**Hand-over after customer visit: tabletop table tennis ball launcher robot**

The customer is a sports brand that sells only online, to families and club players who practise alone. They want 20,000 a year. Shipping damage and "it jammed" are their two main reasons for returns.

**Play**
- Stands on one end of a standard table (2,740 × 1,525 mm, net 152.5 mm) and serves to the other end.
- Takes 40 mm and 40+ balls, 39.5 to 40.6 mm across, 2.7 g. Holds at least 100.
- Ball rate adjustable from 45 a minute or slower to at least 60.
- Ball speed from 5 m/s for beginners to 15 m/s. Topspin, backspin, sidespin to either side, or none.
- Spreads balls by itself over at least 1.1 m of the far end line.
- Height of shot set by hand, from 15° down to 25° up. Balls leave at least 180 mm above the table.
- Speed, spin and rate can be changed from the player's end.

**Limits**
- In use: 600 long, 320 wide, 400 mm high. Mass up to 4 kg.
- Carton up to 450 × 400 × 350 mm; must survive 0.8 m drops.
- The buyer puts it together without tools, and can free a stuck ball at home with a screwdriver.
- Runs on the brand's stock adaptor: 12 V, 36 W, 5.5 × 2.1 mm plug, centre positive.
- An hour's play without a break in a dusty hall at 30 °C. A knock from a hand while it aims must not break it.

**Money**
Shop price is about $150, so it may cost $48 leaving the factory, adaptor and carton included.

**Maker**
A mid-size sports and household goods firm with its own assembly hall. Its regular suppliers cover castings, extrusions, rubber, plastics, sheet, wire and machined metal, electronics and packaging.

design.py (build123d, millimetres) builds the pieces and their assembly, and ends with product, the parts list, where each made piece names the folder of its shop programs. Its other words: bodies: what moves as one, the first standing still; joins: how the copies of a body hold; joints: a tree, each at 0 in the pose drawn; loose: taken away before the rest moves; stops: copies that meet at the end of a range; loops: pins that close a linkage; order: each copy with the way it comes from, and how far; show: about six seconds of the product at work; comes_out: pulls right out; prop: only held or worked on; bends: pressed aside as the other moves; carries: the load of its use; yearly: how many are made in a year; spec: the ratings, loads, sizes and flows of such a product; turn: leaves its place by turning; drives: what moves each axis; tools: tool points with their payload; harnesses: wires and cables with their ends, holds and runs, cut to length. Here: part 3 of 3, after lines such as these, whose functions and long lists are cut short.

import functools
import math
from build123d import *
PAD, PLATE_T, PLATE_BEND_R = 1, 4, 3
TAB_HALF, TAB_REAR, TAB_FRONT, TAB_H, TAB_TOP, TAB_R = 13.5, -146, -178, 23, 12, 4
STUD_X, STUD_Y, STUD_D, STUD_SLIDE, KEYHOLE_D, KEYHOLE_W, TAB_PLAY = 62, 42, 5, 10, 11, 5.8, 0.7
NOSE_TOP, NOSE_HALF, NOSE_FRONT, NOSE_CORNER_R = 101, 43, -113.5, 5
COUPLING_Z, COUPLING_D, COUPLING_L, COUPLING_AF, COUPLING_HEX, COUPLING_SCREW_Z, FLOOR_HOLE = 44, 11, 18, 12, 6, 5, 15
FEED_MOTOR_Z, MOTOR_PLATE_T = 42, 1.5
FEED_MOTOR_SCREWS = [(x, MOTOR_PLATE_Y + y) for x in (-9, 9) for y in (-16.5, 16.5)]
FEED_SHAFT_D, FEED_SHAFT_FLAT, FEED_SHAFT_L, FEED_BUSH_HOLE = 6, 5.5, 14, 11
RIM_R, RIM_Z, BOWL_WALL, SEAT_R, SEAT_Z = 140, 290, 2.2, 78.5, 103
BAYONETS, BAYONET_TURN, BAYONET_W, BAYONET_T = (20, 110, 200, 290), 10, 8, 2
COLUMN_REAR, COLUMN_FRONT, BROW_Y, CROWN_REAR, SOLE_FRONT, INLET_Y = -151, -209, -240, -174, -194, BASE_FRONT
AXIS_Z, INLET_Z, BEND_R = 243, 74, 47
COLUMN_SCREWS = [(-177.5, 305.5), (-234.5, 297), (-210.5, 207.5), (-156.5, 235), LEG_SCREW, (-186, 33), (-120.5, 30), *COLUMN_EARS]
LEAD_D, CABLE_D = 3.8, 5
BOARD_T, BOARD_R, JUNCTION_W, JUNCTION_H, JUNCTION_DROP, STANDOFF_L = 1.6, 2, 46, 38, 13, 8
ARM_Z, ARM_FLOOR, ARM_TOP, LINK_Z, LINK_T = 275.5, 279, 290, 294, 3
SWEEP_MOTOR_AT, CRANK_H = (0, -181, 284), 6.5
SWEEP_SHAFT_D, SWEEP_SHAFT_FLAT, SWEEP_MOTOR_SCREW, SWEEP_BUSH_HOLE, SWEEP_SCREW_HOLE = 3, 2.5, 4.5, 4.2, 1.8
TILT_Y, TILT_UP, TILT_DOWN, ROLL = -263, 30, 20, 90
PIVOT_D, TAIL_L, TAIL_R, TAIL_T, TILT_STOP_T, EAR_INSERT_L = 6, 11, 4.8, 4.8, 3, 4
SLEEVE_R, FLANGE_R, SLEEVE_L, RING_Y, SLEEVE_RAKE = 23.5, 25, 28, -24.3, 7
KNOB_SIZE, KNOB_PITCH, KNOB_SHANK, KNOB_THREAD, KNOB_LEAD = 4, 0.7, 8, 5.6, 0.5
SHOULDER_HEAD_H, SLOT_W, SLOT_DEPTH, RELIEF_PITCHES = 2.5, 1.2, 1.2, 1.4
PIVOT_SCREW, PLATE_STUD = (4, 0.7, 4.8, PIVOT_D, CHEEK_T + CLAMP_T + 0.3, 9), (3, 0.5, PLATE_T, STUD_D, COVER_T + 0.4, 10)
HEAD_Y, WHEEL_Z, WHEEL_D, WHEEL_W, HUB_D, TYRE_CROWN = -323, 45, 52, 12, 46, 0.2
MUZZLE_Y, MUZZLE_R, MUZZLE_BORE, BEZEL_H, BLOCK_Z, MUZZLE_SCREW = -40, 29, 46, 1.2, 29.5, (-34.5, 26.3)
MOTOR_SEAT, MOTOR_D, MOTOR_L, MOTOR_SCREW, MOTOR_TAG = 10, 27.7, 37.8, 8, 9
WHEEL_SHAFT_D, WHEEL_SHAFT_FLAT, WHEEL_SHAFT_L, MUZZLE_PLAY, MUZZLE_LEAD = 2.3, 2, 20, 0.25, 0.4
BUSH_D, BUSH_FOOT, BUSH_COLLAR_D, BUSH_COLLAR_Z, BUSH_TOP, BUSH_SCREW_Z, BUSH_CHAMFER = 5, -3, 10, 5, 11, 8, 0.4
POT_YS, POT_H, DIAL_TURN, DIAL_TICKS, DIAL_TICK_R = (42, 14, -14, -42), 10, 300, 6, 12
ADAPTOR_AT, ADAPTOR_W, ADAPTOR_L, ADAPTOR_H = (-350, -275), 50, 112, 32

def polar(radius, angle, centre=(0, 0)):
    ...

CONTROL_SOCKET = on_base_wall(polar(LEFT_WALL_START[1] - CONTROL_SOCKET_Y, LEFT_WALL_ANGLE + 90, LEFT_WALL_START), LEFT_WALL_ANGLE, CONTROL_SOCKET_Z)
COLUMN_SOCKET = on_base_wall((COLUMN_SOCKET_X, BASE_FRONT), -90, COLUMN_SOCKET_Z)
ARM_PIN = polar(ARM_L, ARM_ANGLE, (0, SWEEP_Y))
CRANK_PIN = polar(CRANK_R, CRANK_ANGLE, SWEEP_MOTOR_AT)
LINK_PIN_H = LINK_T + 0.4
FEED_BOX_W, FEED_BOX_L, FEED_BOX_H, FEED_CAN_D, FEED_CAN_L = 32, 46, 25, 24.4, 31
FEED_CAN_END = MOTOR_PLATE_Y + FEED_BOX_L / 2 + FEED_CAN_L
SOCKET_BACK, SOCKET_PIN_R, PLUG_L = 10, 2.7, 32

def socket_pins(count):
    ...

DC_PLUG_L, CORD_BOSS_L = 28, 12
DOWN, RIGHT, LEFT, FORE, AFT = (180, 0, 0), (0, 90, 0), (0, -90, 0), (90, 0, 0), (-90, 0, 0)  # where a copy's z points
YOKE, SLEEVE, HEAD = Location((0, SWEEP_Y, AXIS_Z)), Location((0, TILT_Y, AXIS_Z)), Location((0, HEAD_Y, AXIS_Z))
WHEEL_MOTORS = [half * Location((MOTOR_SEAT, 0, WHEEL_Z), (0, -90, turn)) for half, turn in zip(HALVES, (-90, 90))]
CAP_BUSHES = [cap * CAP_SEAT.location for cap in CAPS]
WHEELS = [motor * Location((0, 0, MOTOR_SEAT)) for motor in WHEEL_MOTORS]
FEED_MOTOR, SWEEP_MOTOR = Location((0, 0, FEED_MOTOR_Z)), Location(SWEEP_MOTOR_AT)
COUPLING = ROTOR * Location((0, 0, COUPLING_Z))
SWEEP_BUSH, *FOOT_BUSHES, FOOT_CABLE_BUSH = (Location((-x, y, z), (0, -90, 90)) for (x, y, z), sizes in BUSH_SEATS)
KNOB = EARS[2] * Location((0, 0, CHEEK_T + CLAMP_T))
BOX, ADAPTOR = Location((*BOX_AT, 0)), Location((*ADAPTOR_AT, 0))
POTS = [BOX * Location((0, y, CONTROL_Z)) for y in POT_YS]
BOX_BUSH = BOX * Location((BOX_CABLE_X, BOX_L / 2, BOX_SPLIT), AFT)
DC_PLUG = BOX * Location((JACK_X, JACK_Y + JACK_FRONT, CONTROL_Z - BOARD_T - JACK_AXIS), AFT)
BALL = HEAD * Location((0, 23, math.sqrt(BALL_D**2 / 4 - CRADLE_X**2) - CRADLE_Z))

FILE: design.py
# ---------------------------------------------------------------- wiring

XP, XM, YP, YM, ZP, ZM = (1, 0, 0), (-1, 0, 0), (0, 1, 0), (0, -1, 0), (0, 0, 1), (0, 0, -1)
JACKET_IN = 12  # how far a cable keeps its jacket behind its bush


def spot(place, x=0, y=0, z=0):
    return [round(v, 2) for v in (place * Location((x, y, z))).position]


def outward(place, sign=1):
    return [round(sign * v, 4) for v in place.z_axis.direction]


def bush_hold(copy, place):
    return {"by": copy, "at": spot(place), "along": outward(place), "after": copy}


def jacket_end(bush, inside=JACKET_IN):
    return {"by": "strip", "at": spot(bush, z=-inside), "along": outward(bush)}


def plug_end(name, place, count):
    return {"on": f"{name} socket-1", "drawn": f"{name} plug-1", "by": f"M12 {count}", "at": spot(place, z=PLUG_L), "out": outward(place)}


def socket_end(name, place, count):
    return {"on": f"{name} socket-1", "by": "solder", "at": spot(place, z=-SOCKET_BACK), "out": outward(place, -1),
            "pins": {str(k): spot(place, *pin, -SOCKET_BACK) for k, pin in enumerate(socket_pins(count), 1)}}


NETS = {"+12V": ("red", 2.4), "GND": ("black", 2.4), "FEED": ("yellow", 0.3), "SWEEP": ("white", 0.1), "UPPER": ("blue", 1), "LOWER": ("green", 1)}  # colour, amps
NETS |= {f"{net}_FUSED": NETS[net] for net in ("UPPER", "LOWER")}
CONTROL_NETS, COLUMN_NETS = ["+12V", "FEED", "SWEEP", "UPPER", "LOWER"], ["+12V", "LOWER", "UPPER", "SWEEP"]


def load(net, nets):
    return round(sum(NETS[other][1] for other in nets[1:]), 1) if net == "+12V" else NETS[net][1]


def cores(nets, start, end, size):
    return [[net, f"{start}.{k}", f"{end}.{k}", f"{size} mm2 {NETS[net][0]}", load(net, nets)] for k, net in enumerate(nets, 1)]


def cable(nets, start, end, size, d):
    return {"kind": f"{len(nets)}x{size} flex cable", "d": d, "from": start, "to": end,
            "cores": [[net, str(k), str(k), NETS[net][0], load(net, nets)] for k, net in enumerate(nets, 1)]}


def motor_lead(net, k, body, motor, tags, bush, place, inside, soldered, lengths, way):
    """Two-core lead, plugged into the junction board in the column's foot. Its bare end is threaded out, led round to the motor and soldered."""
    nets, foot, foot_bush = ["+12V", net], FOOT_BUSHES[k], f"Lead bush-{k + 4}"
    poles = {pole: {"on": motor, "by": "solder", "at": at, "out": out, "after": soldered} for pole, (at, out) in zip(("plus", "minus"), tags)}
    return {"name": f"{net.split('_')[0].title()} lead", "after": "@junction",
            "ends": {**poles, "top": {**jacket_end(place, inside), "body": body}, "cut": jacket_end(foot),
                     "board": {"board": "Junction board-1", "ref": f"J{k + 2}", "keyed": f"{NETS[net][0]} core"}},
            "holds": {"exit": bush_hold(bush, place), "foot": bush_hold(foot_bush, foot)},
            "runs": [*[[pole, length, "top"] for pole, length in zip(poles, lengths)],
                     ["top", inside, "exit", lengths[2], *way, "foot", JACKET_IN, "cut"], ["cut", lengths[3], "board"]],
            "wires": [[name, f"{pole}.1", *rest] for pole, (name, start, *rest) in zip(poles, cores(nets, "motor", "top", 0.25))] + cores(nets, "cut", "board", 0.25),
            "cables": [cable(nets, "top", "cut", 0.25, LEAD_D)]}


# Both motors have +12 V on the dotted tag: they face each other, so both tyres drive the ball forward.
WHEEL_TAGS = [[(spot(motor, sign * MOTOR_TAG, 0, -MOTOR_L - 4.5), outward(motor * Rot(*way))) for sign, way in ((1, AFT), (-1, RIGHT))] for motor in WHEEL_MOTORS]
SWEEP_TAGS = [(spot(SWEEP_MOTOR, 0.9, y, -25.2), XP) for y in (-4, 4)]
COIL_AT, COIL_R, COIL_TURNS = (-337, 17), 85, 4  # the control cable's spare length, which reaches to the player
COIL = [[*(round(v) for v in polar(COIL_R, angle, COIL_AT)), round(CABLE_D * (0.5 + angle / 330), 1)] for angle in range(0, 360 * COIL_TURNS + 270, 45)]

# One rail: 12 V, 3 A from the adaptor, through the controller's fuse F1 and main switch Q5, which the feed dial works and which stops all four motors.
# Feed motor, 0.3 A:        Q1, limited to 0.36 A, control cable core 2, base wiring.
# Sweep motor, 0.1 A:       Q2, control cable core 3, base wiring, column lead core 4, junction J4, sweep lead.
# Upper wheel motor, 1.0 A: Q3, limited to 1.2 A, control cable core 4, base wiring, column lead core 3, junction fuse F3 and J3, upper lead.
# Lower wheel motor, 1.0 A: Q4, limited to 1.2 A, control cable core 5, base wiring, column lead core 2, junction fuse F2 and J2, lower lead.
# There are no brakes, encoders or sensors.
HARNESSES = [
    {"name": "Supply cord",
     "ends": {"adaptor": {"on": "Adaptor-1", "by": "lead", "at": spot(ADAPTOR, 0, ADAPTOR_L / 2 + CORD_BOSS_L, ADAPTOR_H / 2), "out": YP},
              "plug": {"on": "DC socket-1", "drawn": "DC plug-1", "by": "barrel", "at": spot(DC_PLUG, z=DC_PLUG_L), "out": YP}},
     "runs": [["adaptor", 170, [-349, -165, 6], [-315, -130, 2], [-283, -155, 6], "plug"]],
     "cables": [cable(["+12V", "GND"], "adaptor", "plug", 0.34, 4)]},
    {"name": "Control cable", "after": "Cable bush-2",
     "ends": {"board": {"board": "Control board-1", "ref": "J2", "fitted_in_place": True}, "cut": jacket_end(BOX_BUSH), "plug": {**plug_end("Control", CONTROL_SOCKET, 5), "after": "Control plug-1"}},
     "holds": {"exit": bush_hold("Cable bush-2", BOX_BUSH)},
     "runs": [["board", 20, "cut"],
              ["cut", JACKET_IN, "exit", 2990, [-252, -150, 3], [-252, -60, 2.5], *COIL, [-335, -72, 20], [-250, -58, 9], [-190, -33, 10], "plug"]],
     "wires": cores(CONTROL_NETS, "board", "cut", 0.34), "cables": [cable(CONTROL_NETS, "cut", "plug", 0.34, CABLE_D)]},
    {"name": "Base wiring", "after": "Socket nut-2",
     "ends": {"in": socket_end("Control", CONTROL_SOCKET, 5), "out": socket_end("Column", COLUMN_SOCKET, 4),
              "motor": {"on": "Feed motor-1", "by": "solder", "at": spot(FEED_MOTOR, 0, FEED_CAN_END + 5, -FEED_BOX_H / 2), "out": YP, "row": XP, "pitch": 2 * MOTOR_TAG}},
     "holds": {"fork": {"at": [-58, -29, 25], "along": XP}, "tie": {"tie": "Feed motor-1", "at": spot(FEED_MOTOR, -FEED_CAN_D / 2 - 1.6, FEED_CAN_END - 10, -FEED_BOX_H / 2), "along": YP}},
     "runs": [["in", 23, "fork"], ["fork", 95, [-42, -45, 28], [-58, -66, 38], [-63, -84, 46], "out"],
              ["fork", 103, [-36, -10, 27], "tie", 80, [-19, 75, 29], [-14, 93, 29], [0, 88, 29], "motor"]],
     "wires": [[net, f"in.{CONTROL_NETS.index(net) + 1}", f"{end}.{k}", f"AWG24 {NETS[net][0]}", load(net, nets)]
               for end, nets in (("out", COLUMN_NETS), ("motor", CONTROL_NETS[:2])) for k, net in enumerate(nets, 1)]},
    {"name": "Column lead", "after": "@junction",
     "ends": {"board": {"board": "Junction board-1", "ref": "J1", "fitted_in_place": True}, "cut": jacket_end(FOOT_CABLE_BUSH), "plug": {**plug_end("Column", COLUMN_SOCKET, 4), "after": "Column plug-1"}},
     "holds": {"exit": bush_hold("Cable bush-1", FOOT_CABLE_BUSH),
               "neck": {"by": "tape", "on": "Column right-1", "at": [4, INLET_Y - 6, NOSE_TOP + CABLE_D / 2], "along": XP}},
     "runs": [["board", 72, "cut"],
              ["cut", JACKET_IN, "exit", 142, [-49, -133, 52], [-48, -125, 88], [-28, -121, 106], "neck", 345, [32, -121, 106], [54, -128, 96], [68, -148, 66],
               [64, -175, 32], [40, -208, 16], [0, -222, 12], [-35, -212, 20], [-58, -175, 38], "plug"]],
     "wires": cores(COLUMN_NETS, "board", "cut", 0.25), "cables": [cable(COLUMN_NETS, "cut", "plug", 0.25, CABLE_D)]},
    motor_lead("LOWER_FUSED", 0, "head", "Wheel motor-2", WHEEL_TAGS[1], "Lead bush-2", CAP_BUSHES[1], 8.5, "Tilt knob-1", (20, 15, 305, 52),
               [[-48, -292, 150], [-30, -290, 112], [-40, -265, 85], [-80, -225, 80], [-65, -192, 72]]),
    motor_lead("UPPER_FUSED", 1, "head", "Wheel motor-1", WHEEL_TAGS[0], "Lead bush-1", CAP_BUSHES[0], 8.5, "Tilt knob-1", (20, 15, 720, 45),
               [[54, -348, 240], [57, -312, 183], [60, -240, 158], [62, -185, 180], [60, -152, 240], [35, -150, 286], [0, -151, 295], [-30, -150, 288],
                [-71, -148, 246], [-95, -150, 190], [-88, -162, 120], [-58, -171, 58]]),
    motor_lead("SWEEP", 2, "base", "Sweep motor-1", SWEEP_TAGS, "Lead bush-3", SWEEP_BUSH, JACKET_IN, "@junction", (44, 38, 278, 64),
               [[-58, -160, 245], [-78, -158, 198], [-80, -148, 127], [-56, -153, 60]]),
]

# ---------------------------------------------------------------- product


def copies(name, count, first=1):
    return [f"{name}-{k}" for k in range(first, first + count)]


def made(name, material, finish, **more):
    return {name: {"folder": name.lower().replace(" ", "_"), "material": material, "finish": finish, **more}}


def unit(name, material, finish, grams, *threads):
    return {"bought": name, "material": material, "finish": finish, "grams": grams, **({"threads": list(threads)} if threads else {})}


def thread(male, d, pitch, start, end, at=(0, 0)):
    return {"male": male, "d": d, "pitch": pitch, "from": [*at, start], "to": [*at, end]}


def set_screw_thread(bore, outside, z):
    return {"male": False, "d": 3, "pitch": 0.5, "from": [outside / 2, 0, z], "to": [bore / 2, 0, z]}


def rolled(size, pitch, length, *shoulder):
    return [thread(True, size, pitch, -RELIEF_PITCHES * pitch, -length)]


def put(names, way=None, travel=30):
    return {"put": [names] if isinstance(names, str) else names, **({"from": list(way), "travel": travel} if way else {})}


def hinge(name, on, moves, at, axis, **more):
    return {"name": name, "type": "hinge", "on": on, "moves": moves, "at": list(at), "axis": list(axis), **more}


BLACK, SMOKE = "#141416 plastic", "#262321 plastic"  # the smoky plastic is translucent
FEED_UNIT = "JGY-370 worm gear motor, 12 V 4 W, 30 rpm, 0.5 N m, 6 mm D shaft"
SWEEP_UNIT = "GA12-N20 gear motor, 12 V 1 W, 30 rpm, 3 mm D shaft"
WHEEL_UNIT = "brushed DC motor RS-385, 12 V 12 W, 11500 rpm, D shaft 2.3 x 20"
POT_UNIT = "RV09 potentiometer 10k linear, M7 bush, 6 mm D shaft"
COLUMN_BUSHES = [*copies("Lead bush", 4, 3), "Cable bush-1"]
DIALS = ["feed dial", "sweep dial", "topspin dial", "backspin dial"]
DIAL_BODIES, DIAL_SHAFTS = ["Feed potentiometer-1", *copies("Potentiometer", 3)], ["Feed dial shaft-1", *copies("Dial shaft", 3)]


def head_half_steps(k, out, inside):
    return [put(f"Head shell-{k}"), put([f"Wheel motor-{k}", f"Wheel shaft-{k}"], out, 40), put(copies("Wheel motor screw", 2, 2 * k - 1), inside),
            put(f"Capacitor-{k + 1}", out),
            # The hub is injected over the bush, and the tyre over the hub
            {"group": f"wheel {k}", "steps": [put(f"Wheel bush-{k}"), put(f"Wheel hub-{k}", out), {"put": [f"Tyre-{k}"], "in_place": "poured"}]},
            put(f"@wheel {k}", inside), put(f"Wheel screw-{k}", outward(WHEELS[k - 1] * Rot(*RIGHT)), 8)]


def cap_steps(k, out):
    return [put(f"Motor cap-{k}", out), put(copies("Cap screw", 2, 2 * k - 1), out), put(f"Lead bush-{k}", outward(CAP_BUSHES[k - 1]), 12)]


product = {
    "name": "HP-07 table tennis ball launcher robot",
    "yearly": 20000,
    "pieces": {
        **made("Lower base", "ABS", BLACK),
        **made("Upper base", "ABS", BLACK),
        **made("Bowl", "PP", "#8f8f8e plastic"),  # frosted and translucent
        **made("Bottom cover", "galvanised steel DX51D", "zinc steel"),
        **made("Mounting plate", "steel DC01", "dark grey paint", threads=[thread(False, *PLATE_STUD[:2], PLATE_T, 0, (x, STUD_Y)) for x in (-STUD_X, STUD_X)]),
        **made("Plate stud", "cold-heading steel C10C", "zinc steel", threads=rolled(*PLATE_STUD)),
        **made("Motor plate", "galvanised steel DX51D", "zinc steel"),
        **made("Feed rotor", "acetal (POM)", "#3a3a3c plastic"),
        **made("Stirrer", "stainless spring steel 301", "stainless steel"),
        **made("Deflector", "acetal (POM)", "white plastic"),
        **made("Feeder guide", "PC", "clear"),
        **made("Column right", "ABS", SMOKE),
        **made("Column left", "ABS", SMOKE),
        **made("Junction board", "FR4", "green plastic"),
        **made("Sweep bracket", "galvanised steel DX51D", "zinc steel"),
        **made("Crank", "acetal (POM)", "white plastic"),
        **made("Link", "PA6", "#d8d2bc plastic"),
        **made("Sweep arm", "acetal (POM)", "white plastic"),
        **made("Arm spring", "spring steel", "zinc steel"),
        **made("Yoke", "PC", SMOKE),
        **made("Tilt sleeve", "PC", "clear"),
        **made("Pivot screw", "cold-heading steel C10C", "zinc steel", threads=rolled(*PIVOT_SCREW)),
        **made("Clamp plate", "stainless steel 304", "stainless steel"),
        **made("Tilt knob", "brass C360", "brass", threads=[thread(True, KNOB_SIZE, KNOB_PITCH, KNOB_THREAD - KNOB_SHANK, -KNOB_SHANK)]),
        **made("Head shell", "ABS", BLACK),
        **made("Muzzle ring", "ABS", BLACK),
        **made("Motor cap", "ABS", BLACK),
        **made("Wheel bush", "brass C360", "brass", threads=[set_screw_thread(WHEEL_SHAFT_D, BUSH_COLLAR_D, BUSH_SCREW_Z)]),
        **made("Wheel hub", "PP", "#e8641e plastic"),
        **made("Tyre", "TPE", "#e8641e plastic"),
        **made("Ball spring", "stainless spring steel 301", "stainless steel", flexible=True),
        **made("Controller top", "ABS", BLACK),
        **made("Controller bottom", "ABS", BLACK),
        **made("Control board", "FR4", "green plastic"),
        "Feed motor": unit(FEED_UNIT, "zinc alloy", "zinc alloy", 147, *[thread(False, 3, 0.5, 0, -5, at) for at in FEED_MOTOR_SCREWS]),
        "Feed shaft": unit(FEED_UNIT, "steel", "steel", 8.6),
        "Coupling": unit("brass hexagon coupling, 12 across flats, 18 long, 6 mm bore", "brass", "brass", 12,
                         thread(False, 4, 0.7, COUPLING_L, COUPLING_L - COUPLING_HEX), set_screw_thread(FEED_SHAFT_D, COUPLING_D, COUPLING_SCREW_Z)),
        "Sweep motor": unit(SWEEP_UNIT, "steel", "zinc steel", 9.3, *[thread(False, 1.6, 0.35, 0, -2, (0, y)) for y in (-SWEEP_MOTOR_SCREW, SWEEP_MOTOR_SCREW)]),
        "Sweep shaft": unit(SWEEP_UNIT, "steel", "steel", 0.7),
        "Wheel motor": unit(WHEEL_UNIT, "steel", "zinc steel", 75, *[thread(False, 2.5, 0.45, 0, -4, (x, 0)) for x in (-MOTOR_SCREW, MOTOR_SCREW)]),
        "Wheel shaft": unit(WHEEL_UNIT, "steel", "steel", 0.8),
        "Capacitor": unit("ceramic disc capacitor 10 nF 50 V", "ceramic", "#c98a3c plastic", 0.2),
        "Control socket": unit("GX12 panel socket, 5 pins, 125 V, 3 A", "zinc alloy", "nickel", 6.2, thread(True, 12, 1, 0, 9.5)),
        "Column socket": unit("GX12 panel socket, 4 pins, 125 V, 5 A", "zinc alloy", "nickel", 6.2, thread(True, 12, 1, 0, 9.5)),
        "Control plug": unit("GX12 moulded cable plug, 5 contacts, 3 A", "PVC", "black plastic", 9, thread(False, 12, 1, 5.5, 9.5)),
        "Column plug": unit("GX12 moulded cable plug, 4 contacts, 5 A", "PVC", "black plastic", 9, thread(False, 12, 1, 5.5, 9.5)),
        "Socket nut": unit("panel nut M12 x 1", "brass", "nickel", 1, thread(False, 12, 1, 0, 2)),
        "Feed potentiometer": unit(POT_UNIT + ", with switch", "zinc steel", "zinc steel", 4, thread(True, 7, 0.75, POT_H, POT_H + 5)),
        "Feed dial shaft": unit(POT_UNIT + ", with switch", "aluminium", "aluminium", 1.1),
        "Potentiometer": unit(POT_UNIT, "zinc steel", "zinc steel", 3.4, thread(True, 7, 0.75, POT_H, POT_H + 5)),
        "Dial shaft": unit(POT_UNIT, "aluminium", "aluminium", 1.1),
        "Dial nut": unit("panel nut M7 x 0.75", "brass", "nickel", 0.7, thread(False, 7, 0.75, 0, 2)),
        "Control knob": unit("fluted push-on knob, 20 across, for a 6 mm D shaft", "ABS", "matt black plastic", 3),
        "DC socket": unit("DC barrel socket 5.5 x 2.1, for boards, 24 V 5 A", "PBT", "black plastic", 1.7),
        "DC plug": unit("moulded DC plug 5.5 x 2.1", "PVC", "black plastic", 4),
        "Adaptor": unit("desktop power supply 100-240 V to 12 V, 3 A, 36 W, class II", "PC", "black plastic", 220),  # without its mains cord
        "Thumb screw": unit("knurled thumb screw M4 x 9, head 10 x 9", "brass", "nickel", 6, thread(True, 4, 0.7, 0, -9)),
        "Standoff": unit("brass spacer 8 long, tapped M3 through", "brass", "brass", 1.3, thread(False, 3, 0.5, 0, -STANDOFF_L)),
        "Link screw": unit("washer-head tapping screw 2.2 x 6", "steel", "zinc steel", 0.4, thread(True, 2.2, -1, 0, -6)),

        "Lead bush": unit("strain relief bushing, hole 8 x 7.3, round cord 3.8", "PA6", "black plastic", 0.54),  # holds 60 N
        "Cable bush": unit("strain relief bushing, hole 10 x 9, round cord 5", "PA6", "black plastic", 0.95),  # holds 80 N
        "Ball": {**unit("table tennis ball 40 mm", "ABS", "#f59a32 plastic", 2.7), "prop": True},
        "Stop key": unit("parallel key DIN 6885 B 3 x 3 x 6", "steel", "steel", 0.4),
        "Arm washer": unit("large washer ISO 7093 M3, 9 x 0.8", "steel", "zinc steel", 0.35),
        "Friction ring": {"bought": "ORING 47x2"},  # squeezed 15 % and greased with silicone, it slips at about 0.5 N m
        "Base insert": {"bought": "INSERT M4x6"},
        "Ear insert": {"bought": f"INSERT M4x{EAR_INSERT_L}"},
        "Plate pad": {"bought": f"FOOT 10x{PAD}"},
        "Base pad": {"bought": "FOOT 12x5"},
        # Machine screws, set screws, plate studs and pivot screws have a nylon locking patch on the thread
        "Rotor screw": {"bought": "ISO7045 M4x40"},
        "Coupling screw": {"bought": "ISO4026 M3x3"},
        "Wheel screw": {"bought": "ISO4026 M3x4"},
        "Front screw": {"bought": "ISO7045 M3x6"},
        "Wheel motor screw": {"bought": "ISO7045 M2.5x5"},
        "Sweep motor screw": {"bought": "ISO7045 M1.6x2.5"},
        "Post screw": {"bought": "TAPPING 2.9x32"},
        "Lug screw": {"bought": "TAPPING 2.9x16"},
        "Cap screw": {"bought": "TAPPING 2.2x13"},
        "Muzzle screw": {"bought": "TAPPING 2.2x9.5"},
        "Spring screw": {"bought": "TAPPING 2.2x6.5"},
        **{name: {"bought": "ISO7045 M3x5"} for name in ("Feed motor screw", "Junction screw")},
        **{name: {"bought": "TAPPING 2.9x8"} for name in ("Motor plate screw", "Bracket screw", "Guide screw", "Stirrer screw")},
        **{name: {"bought": "TAPPING 2.9x9.5"} for name in ("Cover screw", "Deflector screw", "Arm screw", "Board screw")},
        **{name: {"bought": "TAPPING 2.9x13"} for name in ("Column screw", "Controller screw")},
    },
    "bodies": {
        "base": ["Lower base-1"],
        "rotor": ["Feed shaft-1", "Coupling-1", "Coupling screw-1", "Feed rotor-1", "Rotor screw-1", *copies("Stirrer", 2), *copies("Stirrer screw", 2)],
        "crank": ["Sweep shaft-1", "Crank-1", "Link screw-1"],
        "link": ["Link-1"],
        "yoke": ["Yoke-1", "Sweep arm-1", "Arm spring-1", "Arm washer-1", "Arm screw-1", "Link screw-2"],  # under overload the yoke turns in the arm
        "sleeve": ["Tilt sleeve-1", *copies("Ear insert", 3), *copies("Pivot screw", 2), "Clamp plate-1", "Friction ring-1"],
        "knob": ["Tilt knob-1"],
        "head": [*copies("Head shell", 2), *copies("Lug screw", 2), "Stop key-1", "Muzzle ring-1", *copies("Muzzle screw", 4), "Ball spring-1", "Spring screw-1",
                 *copies("Wheel motor", 2), *copies("Capacitor", 2, 2), *copies("Wheel motor screw", 4), *copies("Motor cap", 2), *copies("Cap screw", 4),
                 *copies("Lead bush", 2)],
        "upper wheel": ["Wheel shaft-1", "Wheel bush-1", "Wheel screw-1", "Wheel hub-1", "Tyre-1"],
        "lower wheel": ["Wheel shaft-2", "Wheel bush-2", "Wheel screw-2", "Wheel hub-2", "Tyre-2"],
        "ball": ["Ball-1"],
        **{dial: [shaft, knob] for dial, shaft, knob in zip(DIALS, DIAL_SHAFTS, copies("Control knob", 4))},
    },
    "joins": [
        ["Bowl-1", "Upper base-1", "snap"],  # a bayonet, whose lugs pass the hooks' pips
        *[[f"Lead bush-{k}", f"Motor cap-{k}", "snap"] for k in (1, 2)],
        *[[name, "Column left-1", "snap"] for name in COLUMN_BUSHES],
        *[[name, "Upper base-1", "press"] for name in copies("Base insert", 2)],  # knurled, and melted in
        *[[name, "Tilt sleeve-1", "press"] for name in copies("Ear insert", 3)],  # knurled, and melted in
        *[[name, "Mounting plate-1", "glue"] for name in copies("Plate pad", 3)],
        *[[name, "Bottom cover-1", "glue"] for name in copies("Base pad", 2)],
        ["Sweep shaft-1", "Crank-1", "press"],
        *[[f"Wheel hub-{k}", f"Wheel bush-{k}", "overmould"] for k in (1, 2)],
        *[[f"Tyre-{k}", f"Wheel hub-{k}", "overmould"] for k in (1, 2)],
        *[[name, motor, "solder"] for name, motor in zip(copies("Capacitor", 3), ("Feed motor-1", *copies("Wheel motor", 2)))],
        *[[name, "Control board-1", "solder"] for name in (*DIAL_BODIES, "DC socket-1")],
        *[[shaft, knob, "press"] for shaft, knob in zip(DIAL_SHAFTS, copies("Control knob", 4))],
        ["DC plug-1", "DC socket-1", "press"],  # only the socket's contact spring grips it
    ],
    "joints": [
        hinge("feed", "base", "rotor", (0, 0, FEED_MOTOR_Z), ZM),
        hinge("sweep crank", "base", "crank", SWEEP_MOTOR_AT, ZP),
        hinge("link pin", "crank", "link", (*CRANK_PIN, LINK_Z), ZP),
        hinge("sweep", "base", "yoke", YOKE.position, ZP),
        hinge("tilt", "yoke", "sleeve", SLEEVE.position, XM, range=[-TILT_DOWN, TILT_UP], after={"tilt clamp": 180}, holds_by=["Clamp plate-1", "Yoke-1"]),
        {"name": "tilt clamp", "type": "screw", "on": "sleeve", "moves": "knob", "at": spot(KNOB), "axis": XP, "pitch": KNOB_PITCH,
         "range": [0, round(360 * EAR_INSERT_L / KNOB_PITCH)], "comes_out": True},
        hinge("roll", "sleeve", "head", (0, TILT_Y + RING_Y, AXIS_Z), YM, range=[-ROLL, ROLL], holds_by=["Friction ring-1", "Head shell-1"]),
        hinge("upper wheel", "head", "upper wheel", WHEEL_MOTORS[0].position, XM),
        hinge("lower wheel", "head", "lower wheel", WHEEL_MOTORS[1].position, XP),
        {"name": "shot", "type": "slide", "on": "head", "moves": "ball", "at": list(BALL.position), "axis": YM, "range": [0, 300], "loose": True},
        *[hinge(dial, "base", dial, place.position, ZM, range=[-DIAL_TURN / 2, DIAL_TURN / 2], holds_by=[body, shaft])
          for dial, place, body, shaft in zip(DIALS, POTS, DIAL_BODIES, DIAL_SHAFTS)],
    ],
    "loops": [{"between": ["link", "yoke"], "at": [*ARM_PIN, LINK_Z], "axis": ZP}],
    "stops": [
        *[{"joint": "tilt", "at": at, "between": ["Tilt sleeve-1", "Yoke-1"]} for at in (-TILT_DOWN, TILT_UP)],
        *[{"joint": "roll", "at": at, "between": ["Stop key-1", "Tilt sleeve-1"]} for at in (-ROLL, ROLL)],
    ],
    "bends": [["Ball spring-1", "Ball-1"], ["Tyre-1", "Ball-1"], ["Tyre-2", "Ball-1"]],
    # Four pockets at 10 to 17.5 rpm give 40 to 70 balls a minute; 52 mm tyres at 11,500 rpm run at 31 m/s; the crank sweeps the head 15 degrees each way.
    # The tyres slip on the ball at the top of the dials. The peaks of feed and wheels are what the control board's current limits allow.
    "drives": [
        {"joint": "feed", "by": ["Feed motor-1", "Feed shaft-1"], "rated": 0.5, "peak": 0.62, "speed": 105},
        {"joint": "sweep crank", "by": ["Sweep motor-1", "Sweep shaft-1"], "rated": 0.06, "peak": 0.22, "speed": 180},
        {"joint": "upper wheel", "by": ["Wheel motor-1", "Wheel shaft-1"], "rated": 0.008, "peak": 0.01, "speed": 69000},
        {"joint": "lower wheel", "by": ["Wheel motor-2", "Wheel shaft-2"], "rated": 0.008, "peak": 0.01, "speed": 69000},
    ],
    "tools": [{"on": "Muzzle ring-1", "at": [0, HEAD_Y + MUZZLE_Y, AXIS_Z], "payload_kg": 0.0027}],
    "harnesses": HARNESSES,
    "order": [
        put("Lower base-1"),
        {"group": "feed drive", "steps": [put(["Feed motor-1", "Feed shaft-1"]), put("Capacitor-1", YP), put("Motor plate-1", ZP), put(copies("Feed motor screw", 4), ZP),
                                          put("Coupling-1", ZP), put("Coupling screw-1", outward(COUPLING * Rot(*RIGHT)))]},
        put("@feed drive", ZM, 70), put(copies("Motor plate screw", 4), ZM, 60),
        put("Deflector-1", ZP, 60), put(copies("Deflector screw", 2), ZP, 60),
        {"group": "upper base", "steps": [put("Upper base-1"), put(copies("Base insert", 2), ZP)]},
        put("@upper base", ZP, 110), put(copies("Post screw", 4), ZM, 100),
        put("Feed rotor-1", ZP, 70), put("Rotor screw-1", ZP, 60), put(copies("Stirrer", 2), ZP), put(copies("Stirrer screw", 2), ZP, 80),
        put("Feeder guide-1", ZP, 80), put(copies("Guide screw", 2), ZP),
        put("Control socket-1", outward(CONTROL_SOCKET, -1), 20), put("Socket nut-1", outward(CONTROL_SOCKET)),
        put("Column socket-1", outward(COLUMN_SOCKET, -1), 20), put("Socket nut-2", outward(COLUMN_SOCKET)),
        put("Bottom cover-1", ZM), put(copies("Cover screw", 4), ZM), put(copies("Base pad", 2), ZM),
        {"group": "plate", "steps": [put("Mounting plate-1"), put(copies("Plate stud", 2), ZP), put(copies("Plate pad", 3), ZM)]},
        {"put": ["@plate"], "path": [[0, STUD_SLIDE, 0], [0, 0, -30]]},
        {"group": "column", "steps": [
            # The left shell lies open side up, and takes the light pieces one by one; the head goes on once the column is shut.
            put("Column left-1"),
            {"group": "sweep drive", "steps": [put(["Sweep motor-1", "Sweep shaft-1"]), put("Sweep bracket-1", ZP), put(copies("Sweep motor screw", 2), ZP), put("Crank-1", ZP)]},
            put("@sweep drive", XP, 60), put(copies("Bracket screw", 2), XP, 60),
            {"group": "yoke", "steps": [put("Yoke-1"), put("Sweep arm-1", ZP), put("Arm spring-1", ZP), put("Arm washer-1", ZP), put("Arm screw-1", ZP)]},
            put("@yoke", XP, 70), {"put": ["Link-1"], "path": [[0, 0, LINK_PIN_H], [40, 0, 0]]}, put(copies("Link screw", 2), ZP),
            {"group": "junction", "steps": [put("Junction board-1"), put("Junction screw-1", YP), put("Standoff-1", YM)]},
            put("@junction", XP, 50), put(COLUMN_BUSHES, XM, 20),
            put("Column right-1", XP, 70), put(copies("Column screw", len(COLUMN_SCREWS)), XM, 50), put("Front screw-1", YM),
            {"group": "head", "steps": [
                put("Tilt sleeve-1"), put("Ear insert-1", XM), put(copies("Ear insert", 2, 2), XP), put("Friction ring-1", YM),
                {"group": "right half", "steps": [*head_half_steps(1, XP, XM), put("Ball spring-1", XM), put("Spring screw-1", XM)]}, put("@right half", XP, 70),
                {"group": "left half", "steps": [*head_half_steps(2, XM, XP), put("Stop key-1", XP)]}, put("@left half", XM, 60),
                put("Lug screw-1", XP), put("Lug screw-2", XM),
                put("Muzzle ring-1", YM), put(copies("Muzzle screw", 2), XP), put(copies("Muzzle screw", 2, 3), XM)]},
            put("@head", YM, 50), put("Pivot screw-1", XM), put("Clamp plate-1", XP), put("Pivot screw-2", XP), put("Tilt knob-1", XP),
            *cap_steps(1, XP), *cap_steps(2, XM)]},
        {"put": ["@column"], "path": [[0, 0, TAB_H - 2], [0, -150, 0]]}, put(copies("Thumb screw", 2), ZP, 15),
        put("Column plug-1", outward(COLUMN_SOCKET)), {**put("Bowl-1", ZP, 220), "turn": {"at": [0, 0, SEAT_Z], "axis": ZP, "angle": BAYONET_TURN}},
        put("Ball-1", YM, 100),
        {"group": "controller", "steps": [
            put("Controller top-1"),
            {"group": "board", "steps": [put("Control board-1"), put("DC socket-1", ZM), *[put([body, shaft], ZP) for body, shaft in zip(DIAL_BODIES, DIAL_SHAFTS)]]},
            put("@board", ZM, 50), put(copies("Board screw", 2), ZM), put(copies("Dial nut", 4), ZP), put(copies("Control knob", 4), ZP),
            put("Cable bush-2", ZM), put("Controller bottom-1", ZM), put(copies("Controller screw", 4), ZM)]},
        put("@controller", ZP, 60), put("Adaptor-1", ZP, 60), put("DC plug-1", YP), put("Control plug-1", outward(CONTROL_SOCKET)),
    ],
    "show": [
        {"move": {"tilt clamp": 180}, "seconds": 0.4},
        {"move": {"tilt": 20, "roll": 45}, "seconds": 1},
        {"move": {"tilt clamp": 0, "feed dial": 60, "sweep dial": 90, "topspin dial": 120, "backspin dial": -60}, "seconds": 0.6},
        {"move": {"feed": 270, "sweep crank": 540, "upper wheel": 5040, "lower wheel": 2520}, "seconds": 3.5, "steady": True},
        {"move": {"feed": 310, "sweep crank": 615, "upper wheel": 5760, "lower wheel": 2880, "shot": 300}, "seconds": 0.5, "steady": True},
    ],
    "carries": [{"on": ["Bowl-1"], "newtons": 3}],
    "spec": {"grams": 3500, "volts": 12, "watts": 36},
}
